Makers of lens drives, headset adjusters and small dosing slides need to move a light carriage along a straight line, in known steps, from a 5 V supply. They want a linear stepper motor: a small motor whose turning lead screw drives a nut. The carriage grips the nut so that it cannot turn.

The host's frame has two M1.6 threads 14 mm apart, with a 6 mm centring hole midway. Its far bearing is a 2 mm bore that takes 2 mm of the screw's tip. The carriage has a round pocket for a nut 6 mm across and 3 mm thick. The driver has two H-bridges, and its four-way, 1.25 mm pitch header sits 25 mm behind the motor. The host has a home switch and stops the carriage at the far end. The leads get tugged during fitting. Use is indoors, at 0 to 40 °C, away from liquids.

We need 200,000 a year. The maker builds small motors and cannot roll threads.

| Item | Target or limit |
|---|---|
| Travel | 45 mm at least, plus room for the home switch |
| Time for 45 mm | 2.5 s at most |
| Load while moving | 1 N, either way |
| Load held with the supply off | 1 N |
| Knocks on the carriage | 2 N along the screw, either way, no damage |
| Full step | 0.07 mm at most |
| Lost motion on reversal | 0.15 mm at most |
| Current | 0.35 A a phase at most |
| Duty | one full travel every 30 s |
| Ahead of the mounting face | 63 mm at most |
| Behind the mounting face, without leads | 12.5 mm at most |
| Width at the mounting / of the body | 20 mm / 11 mm at most |
| Height, without leads | 13.5 mm at most |

**Design reasoning**

## What the carriage asks of the motor

The carriage moves 45 mm in 2.5 s, or 18 mm/s, against 1 N. The useful power is only 18 mW. The hard part is making enough torque in a body under 11 mm wide, from 5 V, and holding the load with the current off.

Two load cases follow: 1 N while moving, which sizes the motor, and a 2 N knock either way, which sizes the thrust path.

## Step angle and pitch together

The step is the pitch divided by the steps in a turn, so I choose both at once.

| Option | At the brief's limits | Verdict |
|---|---|---|
| Hybrid motor, 200 steps a turn, 1.2 mm pitch | 15 turns/s needs 3,000 steps/s | Too fast a rate for a plain 5 V drive; a coarser pitch would cut it but give up holding |
| Claw-pole motor, 20 steps, 0.5 mm pitch | 36 turns/s, 720 steps/s | Fine steps, but 2.4 times the back EMF of a 1.2 mm pitch |
| Claw-pole motor, 20 steps, 2 mm pitch | 0.10 mm a step | Misses 0.07 mm |
| **Claw-pole motor, 20 steps, 1.2 mm pitch** | 0.06 mm a step, 300 steps/s | Chosen |

The screw is 3 mm across with a 2 mm root, single start. Thread contact has a mean diameter of 2.6 mm, so the lead angle is atan(1.2 / (π × 2.6)) = 8.4°. With friction of 0.15 on 30° flanks, the friction angle is 9.8°, so the thread just locks. Even without friction, 1 N turns the screw with only 1 × 1.2 / 2π = 0.19 mN m. I estimate the magnet's detent at 0.27 mN m.

Moving 1 N takes 0.43 mN m in the thread and 0.08 × 1.26 mm × 1 N = 0.10 at the thrust washer, 0.53 in all. The motor should give about 0.9 mN m warm at its weakest angle, an estimate still to be tested.

## Two stacks in a 10 mm can

Each phase has a coil enclosed by a drawn cup and a flat inner yoke. Five claws rise from each and alternate round the bore, 36° apart. A ten-pole ring magnet, 5 mm across, turns inside claws that leave a 5.4 mm bore: a gap of 0.2 mm at the middle of each claw.

The rear stack is the front one turned end for end. The cup's claws stand 9° off the terminals' centre line, so the stacks end up 18° apart, one step, with the same parts in both. Lugs on the yokes sit in notches in the cups' rims and keep that angle.

The claws are bent from the metal of the bore. At 2.6 mm high, their tips start about 0.7 mm from the centre of the flat blank, so there is little more length to be had.

## Coils that survive a stroke

The winding space is 0.95 mm deep and 2.17 mm long. It takes 210 turns of 0.08 mm wire: about 5.2 m and 18 ohm. That draws 5 / 18 = 0.28 A and makes 1.4 W a phase.

A 2.5 s stroke puts about 3.5 J into 0.24 g of copper, a rise of 38 K. The wire is class 180. Current left on at rest would overheat the coils, so the host cuts it or drops to 2 V. If its program hangs, nothing does, and a motor in a headset could burn the wearer. That need is missed: the driver needs a timer of its own that cuts the 5 V after 6 s, when the copper has risen about 90 K. It is a part on the buyer's board, which the buyer has yet to accept, and its reset has to be worked out, so that a hung program can't switch hot coils straight back on. The model that follows ends at the plug and doesn't have the timer, which holds up the motor's release.

## Taking thrust without losing motion

A spring would remove end play. To stay seated under the 1 N load it must press both thrust faces with 1 N, adding 2 × 1 × 0.08 × 1.26 = 0.20 mN m. The total of 0.73 would leave little of the estimated 0.9. The brief allows some lost motion, so I use rigid faces instead: magnet, PTFE washer, bush. The rear bush is pressed in against a dial gauge until 0.04 mm of play is left, which avoids sorted shims. Its collar then stands 0.14 mm off the plate.

The nut has 0.05 mm of backlash, so a reversal takes up 0.09 mm of play. Against 1 N each way the rotor also lags. Its peak torque is about 0.9 × √2 = 1.27 mN m, so it trails by asin(0.53 / 1.27) = 25° of a step's 90 electrical degrees, and a reversal loses 2 × 25 / 90 × 0.06 = 0.03 mm more. That makes 0.12 mm. An easier thread with 0.09 mm of backlash would make it 0.16 mm, 0.01 over the limit. The closer one asks for closer gauging and a trial for binding along the screw.

The front bush has a 2 mm bore and cannot pass the 3 mm thread, so it goes on from the rear. A shoulder for the magnet would block it. The magnet is therefore placed by a jig and glued over a shallow pocket in the shaft.

## Terminals over the seam

The 13.5 mm height leaves 3.5 mm above the can. Each bobbin's terminal block reaches across the seam, beside the other's, so all four pins stand in one row and pass through one flat board. The leads lie flat on their pads, and an epoxy bead over their roots takes the tugs.

## Pieces, materials and what 200,000 a year asks

| Piece | Material | Process | What it asks of the shape |
|---|---|---|---|
| Cup (2) | DC01 steel 0.4 mm, nickel | Transfer tool: draw, pierce, raise claws, trim | Radii at the floor; window and notches cut after drawing |
| Inner yoke (2) | DC01 0.4 mm, nickel | Progressive die | Reliefs beside the claws' roots |
| Flange, rear plate | DC01 0.6 mm, nickel | Stamped, seat shaved | Holes well in from edges |
| Bush (2) | Oil-filled sintered bronze | Pressed, sintered, sized | One step, no undercut |
| Bobbin (2) | PPS-GF40 | Moulded round its pins, two slides | Tapered claw pockets |
| Pin (4) | Brass C260, tinned | Cut from wire | Plain and straight |
| Screw shaft | Stainless 303 | Turned, thread cut in one holding | Journals below the root; a centre in each end |
| Nut | Brass C360 | Turned from bar in one chucking | Through thread |
| Board | FR4 0.8 mm | Etched and drilled | Four tracks, no components |

Bought: bonded neodymium ring 5 × 2 × 6.6 mm, PTFE washers, enamelled wire, solder, epoxy, leads and the plug.

## Building it round a screw too big for its bearings

1. Weld the yokes back to back. Wind the bobbins, then wrap and solder the wire ends on the pins.
2. Push a bobbin and a cup over each yoke's claws; weld the seam and lugs.
3. Press one bush into the flange, the other part-way into the rear plate.
4. Slide flange and washer onto the shaft from the rear. Glue, cure and magnetise the magnet; add the second washer.
5. Put the rotor in from the front and weld the flange. Weld the rear plate, then press its bush to the end play.
6. Solder on the board and leads, and pour the bead.
7. Grease the screw and run the nut on from the tip.

## Check against the brief

| Target | Verdict |
|---|---|
| Travel 45 mm | Met: 50.8 mm from bush to end of thread, which leaves 5.8 mm for the switch and for any frame thicker than the 1 mm collar |
| 45 mm in 2.5 s | To be tested, at 300 steps/s on average and somewhat more between the ramps |
| 1 N moving | To be tested: needs 0.53 of an estimated 0.9 mN m |
| 1 N held, supply off | To be tested: 0.19 mN m without friction, against 0.27 estimated |
| 2 N knock | To be tested at the bushes' press fits, estimated to hold 80 N. The rest is lightly loaded: 0.5 MPa on the washer, 0.09 MPa in the magnet's bond, 10 MPa if a single 0.5 mm weld spot takes it all |
| Step 0.07 mm | Met: 0.06 mm |
| Lost motion 0.15 mm | Met at nominal sizes and the estimated torque: 0.09 mm of play and 0.03 mm of the rotor's lag under load make 0.12 mm, with 0.03 mm left for tolerances. Those of the thread and the end play have still to be added up against it. That the nut runs free along the whole screw is to be tested |
| 0.35 A a phase | Met: 0.28 A at room temperature, about 0.31 A at 0 °C, and 0.34 A there if the coil's resistance is also the usual 10% low |
| One travel every 30 s | To be tested: 38 K a stroke, plus the slow rise of the whole motor |
| Indoors, 0 to 40 °C | To be tested at both ends: cold stiffens the screw's grease, and heat weakens the coils' current and the magnet |
| Ahead 63 / behind 12.5 mm | Met: 56.8 / 11.1 mm |
| Width 20 / 11 mm | Met: 17.7 / 10 mm |
| Height 13.5 mm | Met: 12.25 mm |
| Host's screws, hole, bearing and pocket | Met at nominal sizes: 1.8 mm holes 14 mm apart, 6 mm collar, 1.97 mm tip, 6 × 3 mm nut. Collar and nut are drawn at the host's own 6 mm, so their fits must be settled before release |
| Header 25 mm behind the motor | Met: the plug hangs about 28 mm behind it |
| Tugs on the leads | To be tested on the epoxy bead |

Weak spots that stay open:

- The nut can jam if driven into the front bush at speed, so the host must home on its switch. Whether the motor can free a jammed nut has to be tried.
- The thread is cut over about 18 diameters of slender bar, which can spring. The first pieces need their flanks checked.
- After its final pressing, the rear bush has only 0.06 mm of full diameter on the straight part of the claws. It cannot be relied on to centre the rear plate for welding; a fixture must do that.

design.py (build123d, millimetres) builds the pieces and their assembly, and ends with product, the parts list, where each made piece names the folder of its shop programs. Its other words: bodies: what moves as one, the first standing still; joins: how the copies of a body hold; joints: a tree, each at 0 in the pose drawn; stops: copies that meet at the end of a range; couples: gears, screws, belts and cables; cables: drawn only; order: each copy with the way it comes from, and how far; show: about six seconds of the product at work; stands: false if it is held, hung or bolted down; mounted: what a wall, door or bench holds; comes_out: pulls right out; part_of: the larger machine; in_place: wound, tied or threaded where it sits; yearly: how many are made in a year; spec: the ratings, loads, sizes and flows of such a product; lead: screwed in along its way.

FILE: design.py
"""Two-phase, 18 degree can-stack stepper motor, 5 V, with a lead screw and a brass nut.
Warm from strokes of 2 s, with both phases on, it gives about 0.9 mN m at its weakest angle (1.3 cold); 1 N at the nut takes 0.53.
It makes 2.8 W: 10% duty, 6 s on at most, and 2 V to hold. The host finds home with a switch, not against the bush."""
from math import radians, sqrt, tan

from build123d import *

# Round pieces have the motor's axis as z and the terminals toward +y. In the product, x = 0 is the can's seam.

# Cups and inner yokes
CAN_D, CUP_L = 10, 4.4
NOTCH_W, NOTCH_L, NOTCH_Y = 1.7, 0.45, 1.5
SPOT_D, SPOT_DEPTH, SPOT_ANGLE = 0.8, 0.08, 58  # the pit that a laser spot leaves on the seam beside each notch
SHEET, BEND_R = 0.4, 0.2
WINDOW_W, WINDOW_L = 5.8, 1.3  # in each cup's rim, under the board
YOKE_D = CAN_D - 2 * SHEET  # the welded pair of yokes is the spigot that centres both cups
YOKE_FLAT, LUG_W, LUG_D = 4.1, 1.66, 9.9
STATOR_BORE, RELIEF_D = 5.4, 7.3
CLAWS, CLAW_H, CLAW_ROOT, CLAW_TIP = 5, 2.6, 1.9, 0.6  # as long as the bore's own metal gives
STEP_ANGLE = 360 / (4 * CLAWS)
CUP_PHASE = STEP_ANGLE / 2  # the rear stack is the front one turned end for end, so they stand one step apart
YOKE_PHASE = -CUP_PHASE - 180 / CLAWS  # an inner yoke faces its cup, with its claws between the cup's
KNEE = SHEET + BEND_R
CLAW_FOOT = STATOR_BORE / 2 + KNEE

# End plates and bushes
PLATE_T, REAR_PLATE_D, FLANGE_SPAN = 0.6, 9.8, 17.7
HOLE_D, HOLE_SPACING = 1.8, 14  # ISO 273 clearance for M1.6 screws
COLLAR_D, COLLAR_L, BUSH_BORE = 6, 1, 2
SPIGOT_D, SPIGOT_IN, LEAD_IN = STATOR_BORE, 0.9, 0.1  # the spigot reaches past the claws' knees, which centre it
SEAT_D = SPIGOT_D - 0.03  # shaved; the press fit holds about 80 N
BUSH_L = COLLAR_L + PLATE_T + SPIGOT_IN
MOTOR_END = CUP_L + PLATE_T + COLLAR_L
THRUST_FACE = MOTOR_END - BUSH_L

# Rotor
MAGNET_D, MAGNET_L = 5, 6.6  # ten poles, 0.2 air gap
WASHER_D, WASHER_BORE, WASHER_T = 3, 2.05, 0.25
END_PLAY = 0.04  # under one step: the rear bush is pressed in against a dial gauge, so its collar stays off the plate
MAGNET_X = WASHER_T - THRUST_FACE
REAR_FACE = MAGNET_X + MAGNET_L + WASHER_T + END_PLAY

# Screw and nut: single start, right hand, 0.06 mm a step
SCREW_D, ROOT_D, PITCH, ROOT_FLAT, THREAD_ANGLE = 3, 2, 1.2, 0.35, 60
JOURNAL_D, TIP_L, TIP_R, THREAD_L, NECK_D, NECK_L = 1.97, 2, 0.5, 53, 1.85, 0.8  # the journals run in 2 mm H7 bores
POCKET_D, POCKET_L, RAMP = 1.85, 4, 0.3  # holds the magnet's glue; sunk, so that the front bush passes without oiling it
CENTRE_D, TIP_CENTRE_D, CENTRE_ANGLE = 1.3, 0.95, 60  # lathe centres in the ends
NUT_D, NUT_L, EDGE = 6, 3, 0.15
NUT_BORE, NUT_ROOT_D, NUT_MOUTH, BACKLASH = 2.2, 3.1, 2.8, 0.05
FLANK = tan(radians(THREAD_ANGLE / 2))
NUT_FLAT = PITCH - ROOT_FLAT - (NUT_ROOT_D - ROOT_D) * FLANK + BACKLASH
CENTRE_L, TIP_CENTRE_L = (d / 2 / tan(radians(CENTRE_ANGLE / 2)) for d in (CENTRE_D, TIP_CENTRE_D))
SHAFT_L = TIP_L + THREAD_L + NECK_L + 2 * MOTOR_END
TIP_X = MOTOR_END - SHAFT_L
FIRST_GROOVE = 2.5  # this and the next three are measured from the tip
THREAD_END = TIP_L + THREAD_L
NUT_AT = FIRST_GROOVE + 21.5 * PITCH
POCKET_AT = MAGNET_X - TIP_X + (MAGNET_L - POCKET_L) / 2

# Bobbins, coils and pins
BOBBIN_D, CORE_D, BOBBIN_BORE, CHEEK, PLAY = 9.1, 7, 5.5, 0.7, 0.03
BLOCK_W, BLOCK_PLAY, BLOCK_FOOT, BLOCK_UNDER, BLOCK_TOP, LEDGE_TOP = 2.8, 0.1, 3.2, 4.6, 5.15, 5.35
GROOVE_W, GROOVE_DEPTH = 0.4, 0.2  # they lead the wire's ends past the layers and the window's edge
COIL_D, WIRE_D, TURNS = 8.9, 0.08, 210  # 5.2 m, 17.7 ohm; ten layers of 21 turns, 0.09 over the enamel, fill 65% of the ring
PIN_D, PIN_PITCH, PIN_TOP = 0.4, 1.5, 6.9
PIN_FOOT = 4.4  # it ends blind in the block
WRAP_D, WRAP_L = 0.6, 0.9  # ten turns round each pin, up through the board's hole
BOBBIN_L = CUP_L - 2 * SHEET - PLAY
BLOCK_L = 2 * (CHEEK + SHEET)
PIN_L = PIN_TOP - PIN_FOOT
PIN_ROW = [(i - 1.5) * PIN_PITCH for i in range(4)]

# Board, leads and plug
BOARD_W, BOARD_FRONT, BOARD_REAR, BOARD_R = 6.8, -2.1, 4.6, 0.3
BOARD_T, BOARD_HOLE = 0.8, 0.8
PAD_L, PAD_W, LEAD_PAD_X = 2.1, 1.2, 3
SOLDER_H, SOLDER_R = 0.55, 0.5  # the joints and the glue bead are drawn as even beads
GLUE_W, GLUE_FRONT, GLUE_REAR, GLUE_SHOULDER, GLUE_H, GLUE_DROP, GLUE_R = 6.6, 3.6, 5.7, 4.9, 1.1, 1.8, 0.5
LEAD_D, LEAD_PITCH = 0.8, 0.9
LEAD_RUN = [((8, -0.4, 11.5), (1, 0, -0.05)), ((13, 0.2, 11.1), (1, 0.2, -0.1)), ((22, 2.7, 9.9), (1, 0.25, -0.1))]  # the bundle's middle and heading
PLUG_PITCH, PLUG_W, PLUG_L, PLUG_T, EARS_W, EARS_L = 1.25, 5.45, 4, 3.2, 6.75, 0.5  # fits a 4-way 1.25 mm wire-to-board header
CAVITY_W, CAVITY_H, CAVITY_L, BLADE_W = 0.95, 1.6, 3.5, 0.4
PLUG_ROW = [(i - 1.5) * PLUG_PITCH for i in range(4)]
PLUG_AT, PLUG_TURN = (34.3, 4.5, 9), 3

AXIS_Z = CAN_D / 2
BOARD_Z = AXIS_Z + LEDGE_TOP
PAD_Z = BOARD_Z + BOARD_T
LEAD_Z = PAD_Z + LEAD_D / 2
BOBBIN_PINS = [Location((x, PIN_FOOT, -SHEET), (-90, 0, 0)) for x in PIN_ROW[2:]]
FAR_END = Location((0, 0, BOBBIN_L), (0, 180, 0))
ON_FLOOR = (Align.CENTER, Align.CENTER, Align.MIN)
ALONG_X = (Align.MIN, Align.CENTER, Align.CENTER)
OUTWARD = (Align.MIN, Align.CENTER)


def along(x, way=1):
    """On the motor's axis at x, with the piece's z along way * x and its y upward."""
    return Plane((x, 0, AXIS_Z), x_dir=(0, way, 0), z_dir=(way, 0, 0)).location


def claw_places(phase):
    return PolarLocations(0, CLAWS, 90 + phase)


def make_ring(d, bore, length):
    with BuildPart() as ring:
        Cylinder(d / 2, length, align=ON_FLOOR)
        Hole(bore / 2)
    return ring.part


def claw_ring(phase):
    """The opening in a yoke's floor, and the tapered claws that rise round it."""
    with BuildSketch() as opening:
        Circle(RELIEF_D / 2)
        with claw_places(phase), Locations((CLAW_FOOT, 0)):
            Rectangle(RELIEF_D, CLAW_ROOT, align=OUTWARD, mode=Mode.SUBTRACT)
    with BuildPart() as claw:
        with BuildSketch(Plane.YZ.offset(CLAW_FOOT)):
            Rectangle(CLAW_ROOT, SHEET, align=(Align.CENTER, Align.MIN))
        revolve(axis=Axis((CLAW_FOOT, 0, KNEE), (0, 1, 0)), revolution_arc=90)
        with BuildSketch(Plane.YZ.offset(STATOR_BORE / 2)):
            Polygon((-CLAW_ROOT / 2, KNEE), (CLAW_ROOT / 2, KNEE), (CLAW_TIP / 2, CLAW_H), (-CLAW_TIP / 2, CLAW_H), align=None)
        extrude(amount=SHEET)
    return opening.sketch, [place * claw.part for place in claw_places(phase).locations]


def make_cup():
    opening, claws = claw_ring(CUP_PHASE)
    with BuildPart() as cup:
        Cylinder(CAN_D / 2, CUP_L, align=ON_FLOOR)
        fillet(cup.edges().sort_by(Axis.Z)[0], KNEE)
        offset(amount=-SHEET, openings=cup.faces().sort_by(Axis.Z)[-1])
        extrude(opening, SHEET, mode=Mode.SUBTRACT)
        add(claws)
        with BuildSketch(Plane.XY.offset(CUP_L)):
            Rectangle(WINDOW_W, CAN_D, align=(Align.CENTER, Align.MIN))
        extrude(amount=-WINDOW_L, mode=Mode.SUBTRACT)
        with BuildSketch(Plane.XY.offset(CUP_L)):
            with Locations((0, NOTCH_Y)):
                Rectangle(CAN_D, NOTCH_W)
        extrude(amount=-NOTCH_L, mode=Mode.SUBTRACT)
        with Locations((0, 0, CUP_L)), PolarLocations(CAN_D / 2, 2, 90 - SPOT_ANGLE, 2 * SPOT_ANGLE, endpoint=True):
            Cylinder(SPOT_D / 2, 2 * SPOT_DEPTH, rotation=(0, 90, 0), mode=Mode.SUBTRACT)
    return cup.part


def make_inner_yoke():
    opening, claws = claw_ring(YOKE_PHASE)
    with BuildPart() as yoke:
        with BuildSketch():
            with Locations((0, NOTCH_Y)):
                Rectangle(CAN_D, LUG_W)
            Circle(LUG_D / 2, mode=Mode.INTERSECT)
            Circle(YOKE_D / 2)
            split(bisect_by=Plane.XZ.offset(-YOKE_FLAT))
            add(opening, mode=Mode.SUBTRACT)
        extrude(amount=SHEET)
        add(claws)
    return yoke.part


def make_flange():
    ear_r, ear = (FLANGE_SPAN - HOLE_SPACING) / 2, Vector(HOLE_SPACING / 2, 0)
    slope = (CAN_D / 2 - ear_r) / ear.X
    normal = Vector(slope, sqrt(1 - slope**2))
    on_hub, on_ear = normal * CAN_D / 2, ear + normal * ear_r
    with BuildPart() as flange:
        with BuildSketch():
            with BuildLine():  # tangents from the can's circle to round ears
                ThreePointArc((-on_hub.X, on_hub.Y), (0, CAN_D / 2), on_hub)
                mirror(Line(on_hub, on_ear), Plane.YZ)
                mirror(about=Plane.XZ)
                mirror(ThreePointArc(on_ear, (FLANGE_SPAN / 2, 0), (on_ear.X, -on_ear.Y)), Plane.YZ)
            make_face()
        extrude(amount=PLATE_T)
        Hole(SEAT_D / 2)
        with GridLocations(HOLE_SPACING, 0, 2, 1):
            Hole(HOLE_D / 2)
    return flange.part


def make_rear_plate():
    return make_ring(REAR_PLATE_D, SEAT_D, PLATE_T)


def make_bush(spigot_d=SPIGOT_D, bore=BUSH_BORE):
    with BuildPart() as bush:
        Cylinder(COLLAR_D / 2, COLLAR_L, align=ON_FLOOR)
        Cylinder(spigot_d / 2, BUSH_L, align=ON_FLOOR)
        chamfer(bush.edges().sort_by(Axis.Z)[-1], LEAD_IN)
        Hole(bore / 2)
    return bush.part


def thread_groove(floor_d, open_d, floor_w, first, length):
    """The turns of a right-hand groove that passes +x at z = first, and runs out at both ends of the length."""
    floor, mouth = floor_d / 2, open_d / 2 + (open_d - floor_d) / 20
    mouth_w = floor_w + 2 * abs(mouth - floor) * FLANK
    with BuildPart() as turn:
        with BuildLine():
            Helix(PITCH, PITCH, floor)
        with BuildSketch(Plane.XZ):
            Polygon((floor, -floor_w / 2), (mouth, -mouth_w / 2), (mouth, mouth_w / 2), (floor, floor_w / 2), align=None)
        sweep(is_frenet=True)
    return [Pos(0, 0, first + i * PITCH) * turn.part for i in range(-1, round(length / PITCH) + 1)]


def journal_steps():
    """Diameter and place of each corner from the neck to the rear journal."""
    neck_end, pocket_end = THREAD_END + NECK_L, POCKET_AT + POCKET_L
    return [(NECK_D, THREAD_END), (NECK_D, neck_end), (JOURNAL_D, neck_end + RAMP),
            (JOURNAL_D, POCKET_AT - RAMP), (POCKET_D, POCKET_AT), (POCKET_D, pocket_end), (JOURNAL_D, pocket_end + RAMP)]


def make_screw_shaft():
    corners = [(0, 0), (JOURNAL_D, 0), (JOURNAL_D, TIP_L), (SCREW_D, TIP_L + (SCREW_D - JOURNAL_D) / 2),
               (SCREW_D, THREAD_END - (SCREW_D - NECK_D) / 2), *journal_steps(), (JOURNAL_D, SHAFT_L), (0, SHAFT_L)]
    groove = thread_groove(ROOT_D, SCREW_D, ROOT_FLAT, FIRST_GROOVE, THREAD_L)
    with BuildPart() as shaft:
        with BuildSketch(Plane.XZ):
            Polygon(*[(d / 2, z) for d, z in corners], align=None)
        revolve(axis=Axis.Z)
        fillet(shaft.edges().sort_by(Axis.Z)[0], TIP_R)
        chamfer(shaft.edges().sort_by(Axis.Z)[-1], EDGE)
        Cone(TIP_CENTRE_D / 2, 0, TIP_CENTRE_L, align=ON_FLOOR, mode=Mode.SUBTRACT)
        with Locations(Location((0, 0, SHAFT_L), (180, 0, 0))):
            Cone(CENTRE_D / 2, 0, CENTRE_L, align=ON_FLOOR, mode=Mode.SUBTRACT)
        for turn in groove:
            add(turn, mode=Mode.SUBTRACT)
    return shaft.part


def make_nut():
    groove = thread_groove(NUT_ROOT_D, NUT_BORE, NUT_FLAT, 0, NUT_L)
    with BuildPart() as nut:
        Cylinder(NUT_D / 2, NUT_L, align=ON_FLOOR)
        chamfer(nut.edges().filter_by(GeomType.CIRCLE), EDGE)
        with Locations((0, 0, NUT_L)):
            CounterSinkHole(NUT_BORE / 2, NUT_MOUTH / 2, counter_sink_angle=90)
        for turn in groove:
            add(turn, mode=Mode.SUBTRACT)
    return nut.part


def claw_pockets(phase):
    """Room for one yoke's claws and their knees in the bobbin's bore, from that yoke's floor."""
    root, tip, top = CLAW_ROOT / 2 + PLAY, CLAW_TIP / 2 + PLAY, CLAW_H - SHEET + PLAY
    with BuildPart() as pocket:
        with BuildSketch(Plane.YZ.offset(STATOR_BORE / 2 + SHEET + PLAY)):
            Polygon((-root, 0), (root, 0), (root, BEND_R), (tip, top), (-tip, top), (-root, BEND_R), align=None)
        extrude(amount=-BOBBIN_BORE / 4)
        with Locations((CLAW_FOOT, 0)):
            Box(SHEET, 2 * root, BEND_R, align=(Align.MAX, Align.CENTER, Align.MIN))
    return [place * pocket.part for place in claw_places(phase).locations]


def make_bobbin():
    """z = 0 lies on the inner yoke. The claws of both yokes key it. The terminal block reaches across the seam, beside the other bobbin's."""
    corner, width = (Align.MIN, Align.MIN, Align.MAX), BLOCK_W - BLOCK_PLAY
    pockets = claw_pockets(YOKE_PHASE) + [FAR_END * pocket for pocket in claw_pockets(CUP_PHASE)]
    with BuildPart() as bobbin:
        Cylinder(CORE_D / 2, BOBBIN_L, align=ON_FLOOR)
        with BuildSketch(Plane.XY, Plane.XY.offset(BOBBIN_L - CHEEK)):
            Circle(BOBBIN_D / 2)
        extrude(amount=CHEEK)
        chamfer(bobbin.edges().sort_by(Axis.Z)[-1], EDGE)  # clears the cup's corner
        with Locations((BLOCK_PLAY, BLOCK_FOOT, CHEEK)):  # the block's root
            Box(width, BLOCK_TOP - BLOCK_FOOT, CHEEK, align=corner)
        with Locations((BLOCK_PLAY, YOKE_FLAT + PLAY, 0)):  # under the pins it lies over both yokes' flats
            Box(width, BLOCK_TOP - YOKE_FLAT - PLAY, 2 * SHEET - PLAY, align=corner)
        with Locations((BLOCK_PLAY, BLOCK_UNDER, CHEEK)):
            Box(width, BLOCK_TOP - BLOCK_UNDER, BLOCK_L, align=corner)
        with Locations((BLOCK_PLAY, BLOCK_TOP, SHEET + CHEEK - BLOCK_L)):  # the ledge carries the board clear of the wire
            Box(width, LEDGE_TOP - BLOCK_TOP, SHEET, align=corner)
        with BuildSketch(Plane.XY.offset(CHEEK)):
            with Locations(*[(x, 0) for x in PIN_ROW[2:]]):
                Rectangle(GROOVE_W, BLOCK_TOP, align=(Align.CENTER, Align.MIN))
            Circle(CORE_D / 2, mode=Mode.SUBTRACT)
        extrude(amount=-GROOVE_DEPTH, mode=Mode.SUBTRACT)
        Hole(BOBBIN_BORE / 2)
        add(pockets, mode=Mode.SUBTRACT)
        with Locations(*BOBBIN_PINS):
            Cylinder(PIN_D / 2, PIN_L, align=ON_FLOOR, mode=Mode.SUBTRACT)
    return bobbin.part


def make_coil():
    """In its bobbin's frame. From the first and the last layer, an end runs up its groove and round a pin."""
    winding, wrap = make_ring(COIL_D, CORE_D, BOBBIN_L - 2 * CHEEK), make_ring(WRAP_D, PIN_D, WRAP_L)
    inside, groove, top = CHEEK + WIRE_D, CHEEK - GROOVE_DEPTH / 2, (BLOCK_TOP + LEDGE_TOP) / 2
    with BuildPart() as coil:
        add(Pos(0, 0, CHEEK) * winding)
        for x, pin, r in zip(PIN_ROW[2:], BOBBIN_PINS, (CORE_D / 2 + WIRE_D, COIL_D / 2 - WIRE_D)):
            y = sqrt(r**2 - x**2)
            with BuildLine():
                FilletPolyline((x, y, inside), (x, y, groove), (x, top, groove), (x, top, (PIN_D + WRAP_D) / 4 - SHEET), radius=WIRE_D)
            with BuildSketch(Plane((x, y, inside))):
                Circle(WIRE_D / 2)
            sweep()
            add(pin * Pos(0, 0, top - WIRE_D - PIN_FOOT) * wrap)
    return coil.part


def make_magnet():
    return make_ring(MAGNET_D, BUSH_BORE, MAGNET_L)


def make_thrust_washer():
    return make_ring(WASHER_D, WASHER_BORE, WASHER_T)


def make_pin():
    with BuildPart() as pin:
        Cylinder(PIN_D / 2, PIN_L, align=ON_FLOOR)
    return pin.part


def make_board():
    with BuildPart() as board:
        with BuildSketch():
            with Locations(((BOARD_FRONT + BOARD_REAR) / 2, 0)):
                RectangleRounded(BOARD_REAR - BOARD_FRONT, BOARD_W, BOARD_R)
        extrude(amount=BOARD_T)
        with Locations(*[(0, y) for y in PIN_ROW]):
            Hole(BOARD_HOLE / 2)
    return board.part


def make_solder(on_pin):
    with BuildPart() as solder:
        with BuildSketch():
            RectangleRounded(PAD_L, PAD_W, SOLDER_H)
        extrude(amount=SOLDER_H)
        fillet(solder.edges().group_by(Axis.Z)[-1], SOLDER_R)
        if on_pin:
            Hole(PIN_D / 2)
    return solder.part


def make_glue_bead():
    """Drawn in place: it covers the leads' roots and runs down over the board's edge onto the can."""
    half, solder = GLUE_W / 2, make_solder(False)  # the leads' ways through it are left out
    covered = [Pos(0, 0, BOARD_Z) * make_board(), along(CUP_L, -1) * make_cup(), along(CUP_L) * make_rear_plate(),
               along(0) * make_ring(CAN_D - SHEET, SEAT_D, CUP_L - SHEET), *[Pos(LEAD_PAD_X, y, PAD_Z) * solder for y in PIN_ROW]]
    with BuildPart() as glue:
        with BuildSketch(Plane.XY.offset(PAD_Z - GLUE_DROP)):
            with BuildLine():
                Polyline((GLUE_SHOULDER, half), (GLUE_FRONT, half), (GLUE_FRONT, -half), (GLUE_SHOULDER, -half))
                ThreePointArc((GLUE_SHOULDER, -half), (GLUE_REAR, 0), (GLUE_SHOULDER, half))
            make_face()
        extrude(amount=GLUE_DROP + GLUE_H)
        fillet(glue.edges(), GLUE_R)
        add(covered, mode=Mode.SUBTRACT)
    return glue.part


def make_plug():
    """Housing and contacts as one unit: the leads enter at x = 0, the header's blades at the far end."""
    with BuildPart() as plug:
        Box(PLUG_L, PLUG_W, PLUG_T, align=ALONG_X)
        Box(EARS_L, EARS_W, PLUG_T, align=ALONG_X)
        chamfer(plug.faces().sort_by(Axis.X)[-1].edges(), EDGE)
        with Locations(*[(0, y) for y in PLUG_ROW]):
            Box(CAVITY_L, CAVITY_W, CAVITY_H, align=ALONG_X, mode=Mode.SUBTRACT)
            Box(PLUG_L, BLADE_W, CAVITY_H, align=ALONG_X, mode=Mode.SUBTRACT)
    return plug.part


PLUG = Location(PLUG_AT, (0, 0, PLUG_TURN))
ENDS = (-1, 1)  # front, rear

if __name__ == "__main__":
    cup, yoke, bush, bobbin, coil = make_cup(), make_inner_yoke(), make_bush(), make_bobbin(), make_coil()
    pin, washer, pin_solder, lead_solder = make_pin(), make_thrust_washer(), make_solder(True), make_solder(False)
    assembly = Compound(children=[
        along(-CUP_L, -1) * make_flange(),  # Flange-1
        along(CUP_L) * make_rear_plate(),  # Rear plate-1
        *[along(end * CUP_L, -end) * cup for end in ENDS],  # Cup
        along(-MOTOR_END) * bush,  # Bush-1
        along(REAR_FACE + BUSH_L, -1) * bush,  # Bush-2
        *[along(0, end) * yoke for end in ENDS],  # Inner yoke
        *[along(end * SHEET, end) * bobbin for end in ENDS],  # Bobbin
        *[along(end * SHEET, end) * coil for end in ENDS],  # Coil
        *[Pos(0, y, AXIS_Z + PIN_FOOT) * pin for y in PIN_ROW],  # Pin
        along(TIP_X) * make_screw_shaft(),  # Screw shaft-1
        along(TIP_X + NUT_AT) * make_nut(),  # Nut-1
        along(MAGNET_X) * make_magnet(),  # Magnet-1
        *[along(x) * washer for x in (-THRUST_FACE, REAR_FACE - WASHER_T)],  # Thrust washer
        Pos(0, 0, BOARD_Z) * make_board(),  # Board-1
        *[Pos(0, y, PAD_Z) * pin_solder for y in PIN_ROW],  # Pin solder
        *[Pos(LEAD_PAD_X, y, PAD_Z) * lead_solder for y in PIN_ROW],  # Lead solder
        Location() * make_glue_bead(),  # Glue bead-1
        PLUG * make_plug(),  # Plug-1
    ])

FRONT, REAR, UP = [-1, 0, 0], [1, 0, 0], [0, 0, 1]
NUT_X = TIP_X + NUT_AT
NUT_OUT, NUT_IN = TIP_L - NUT_AT, -MOTOR_END - NUT_L - NUT_X
LEAD_COLOURS = ["black plastic", "#40222c plastic", "#c8323a plastic", "white plastic"]


def copies(name):
    return [f"{name}-{way}" for way in range(1, 5)]

def lead(i):
    run = [["stator", [x, y + (i - 1.5) * LEAD_PITCH, z], heading] for (x, y, z), heading in LEAD_RUN]
    pad, contact = [GLUE_FRONT + LEAD_D / 4, PIN_ROW[i], LEAD_Z], list((PLUG * Pos(CAVITY_L / 2, PLUG_ROW[i])).position)
    return {"d": LEAD_D, "finish": LEAD_COLOURS[i], "through": [["stator", pad, REAR], *run, ["stator", contact, list(PLUG.x_axis.direction)]]}


product = {
    "name": "Micro stepper motor with lead screw",
    "yearly": 200000,
    "pieces": {
        "Flange": {"folder": "flange", "material": "steel DC01", "finish": "nickel"},
        "Rear plate": {"folder": "rear_plate", "material": "steel DC01", "finish": "nickel"},
        "Cup": {"folder": "cup", "material": "steel DC01", "finish": "nickel"},
        "Inner yoke": {"folder": "inner_yoke", "material": "steel DC01", "finish": "nickel"},
        "Bush": {"folder": "bush", "material": "sintered bronze", "finish": "bronze"},  # oil-filled
        "Bobbin": {"folder": "bobbin", "material": "PPS-GF40", "finish": "white plastic"},  # it bears the soldering of the pins
        "Pin": {"folder": "pin", "material": "brass C260", "finish": "tin"},
        "Screw shaft": {"folder": "screw_shaft", "material": "stainless steel 303", "finish": "stainless steel"},
        "Nut": {"folder": "nut", "material": "brass C360", "finish": "brass"},
        "Board": {"folder": "board", "material": "FR4", "finish": "#3f9d68 plastic"},
        "Coil": {"bought": f"solderable enamelled copper wire {WIRE_D} mm, class 180, coil of {TURNS} turns, 18 ohm", "material": "copper", "finish": "copper", "grams": 0.24},  # only the wire is bought; winding and wraps are drawn as rings
        "Magnet": {"bought": f"bonded NdFeB ring magnet {MAGNET_D} x {BUSH_BORE} x {MAGNET_L}, Br 0.75 T, 10 poles, polar (magnetised from outside)", "material": "neodymium", "finish": "dark grey paint", "grams": 0.66},
        "Thrust washer": {"bought": f"PTFE thrust washer {WASHER_BORE} x {WASHER_D} x {WASHER_T}", "material": "PTFE", "finish": "white plastic"},
        "Pin solder": {"bought": "solder Sn99Cu1, pin joint", "material": "solder", "finish": "tin", "grams": 0.007},
        "Lead solder": {"bought": "solder Sn99Cu1, lead joint", "material": "solder", "finish": "tin", "grams": 0.007},
        "Glue bead": {"bought": "two-part epoxy resin", "material": "resin", "finish": "#c4bc94 plastic"},
        "Plug": {"bought": "4-way plug with crimp contacts, 1.25 mm pitch, 50 V 1 A", "material": "PA6", "finish": "#f4f1e2 plastic", "grams": 0.1},
    },
    "bodies": {"stator": [], "rotor": ["Screw shaft-1", "Magnet-1"], "nut": ["Nut-1"]},  # the washers float, and are counted to the stator
    "joins": [
        # Pulsed laser spots of 0.5 to 0.8 mm: the yokes back to back on a keyed mandrel, the cups to each other and to the yokes' lugs, and through the plates into the cups' floors
        ["Inner yoke-1", "Inner yoke-2", "weld"], ["Cup-1", "Cup-2", "weld"], *[[f"Inner yoke-{i}", f"Cup-{i}", "weld"] for i in (1, 2)],
        ["Flange-1", "Cup-1", "weld"], ["Rear plate-1", "Cup-2", "weld"],
        ["Bush-1", "Flange-1", "press"], ["Bush-2", "Rear plate-1", "press"],
        ["Magnet-1", "Screw shaft-1", "glue"],
        *[[f"Coil-{i}", f"Bobbin-{i}", "linked"] for i in (1, 2)],
        *[[name, f"Bobbin-{i // 2 + 1}", "overmould"] for i, name in enumerate(copies("Pin"))],
        *[[name, f"Coil-{i // 2 + 1}", "solder"] for i, name in enumerate(copies("Pin"))],
        *[[name, "Board-1", "solder"] for name in copies("Pin") + copies("Pin solder") + copies("Lead solder")],
        *[["Glue bead-1", name, "glue"] for name in ("Board-1", "Cup-2", "Rear plate-1")],
    ],
    "joints": [
        # The rotor itself turns without end; its range is the nut's stroke
        {"name": "rotor", "type": "hinge", "on": "stator", "moves": "rotor", "at": [0, 0, AXIS_Z], "axis": REAR, "range": [-NUT_IN * 360 / PITCH, -NUT_OUT * 360 / PITCH]},
        # The slide is the host's carriage, which keeps the nut from turning and stops it at the tip; a free nut turns with the screw
        {"name": "nut", "type": "slide", "on": "stator", "moves": "nut", "at": [NUT_X, 0, AXIS_Z], "axis": REAR, "range": [NUT_OUT, NUT_IN], "comes_out": True},
    ],
    "couples": [{"follows": "nut", "drive": "rotor", "ratio": -PITCH / 360, "between": ["Nut-1", "Screw shaft-1"]}],
    "stops": [{"joint": "nut", "at": NUT_IN, "between": ["Nut-1", "Bush-1"]}],
    "cables": [lead(i) for i in range(4)],
    "order": [
        {"put": ["Inner yoke-1"]},
        {"put": ["Inner yoke-2"], "from": REAR, "travel": 5},
        *[{"group": f"winding {i + 1}", "steps": [
            {"put": [f"Bobbin-{i + 1}"]},
            {"put": copies("Pin")[2 * i:2 * i + 2], "from": UP, "travel": 3},  # the bobbin is really moulded round them
            {"put": [f"Coil-{i + 1}"], "in_place": "wound"}]} for i in range(2)],  # its ends are wrapped and dip-soldered, which strips the enamel
        *[{"put": [name], "from": way, "travel": 8} for name, way in (("@winding 1", FRONT), ("@winding 2", REAR), ("Cup-1", FRONT), ("Cup-2", REAR))],
        {"group": "front end", "steps": [{"put": ["Flange-1"]}, {"put": ["Bush-1"], "from": FRONT, "travel": 5}]},
        {"group": "rear end", "steps": [{"put": ["Rear plate-1"]}, {"put": ["Bush-2"], "from": REAR, "travel": 5}]},
        # The rotor is bonded in the open: the shaft is wiped with solvent, glue is laid in its pocket, and a jig places the magnet from the shaft's end.
        # Bush and washer wait against the thread meanwhile. It is cured, magnetised and tried before it goes in.
        {"group": "rotor", "steps": [
            {"put": ["Screw shaft-1"]},
            *[{"put": [name], "from": REAR, "travel": 15} for name in ("@front end", "Thrust washer-1", "Magnet-1", "Thrust washer-2")]]},
        {"put": ["@rotor"], "from": FRONT, "travel": 15},
        {"put": ["@rear end"], "from": REAR, "travel": 5},  # once the plate is welded, its bush is pressed on to the end play
        *[{"put": [name], "from": UP, "travel": 4} for name in ["Board-1"] + copies("Pin solder")],  # the solder is really melted on
        {"put": ["Plug-1"], "from": REAR, "travel": 5},  # with its four leads crimped on
        *[{"put": [name], "from": UP, "travel": 4} for name in copies("Lead solder")],  # melted on likewise
        {"put": ["Glue bead-1"], "in_place": "poured"},
        {"put": ["Nut-1"], "from": FRONT, "travel": NUT_AT + 2 * NUT_L, "lead": PITCH, "at": [NUT_X, 0, AXIS_Z]},
    ],
    "show": [{"move": {"rotor": turns * 360}, "seconds": seconds, "steady": True} for turns, seconds in ((-19, 1.5), (21, 3), (0, 1.5))],
    "stands": False,
    "mounted": ["Flange-1"],
    "part_of": "lens or slide drive",
    "spec": {
        "size": [None, FLANGE_SPAN, PAD_Z + GLUE_H], "volts": 5, "watts": 2.8,
        "mates": [["Flange-1", f"holes {HOLE_SPACING}"]],  # two holes
        "work": [{"drive": "rotor", "by": "motor", "out": "nut", "travel": 50, "newtons": 1, "rated": 0.9}],
        "loads": [{"on": "Nut-1", "newtons": 2, "way": way} for way in (FRONT, REAR)],
    },
}
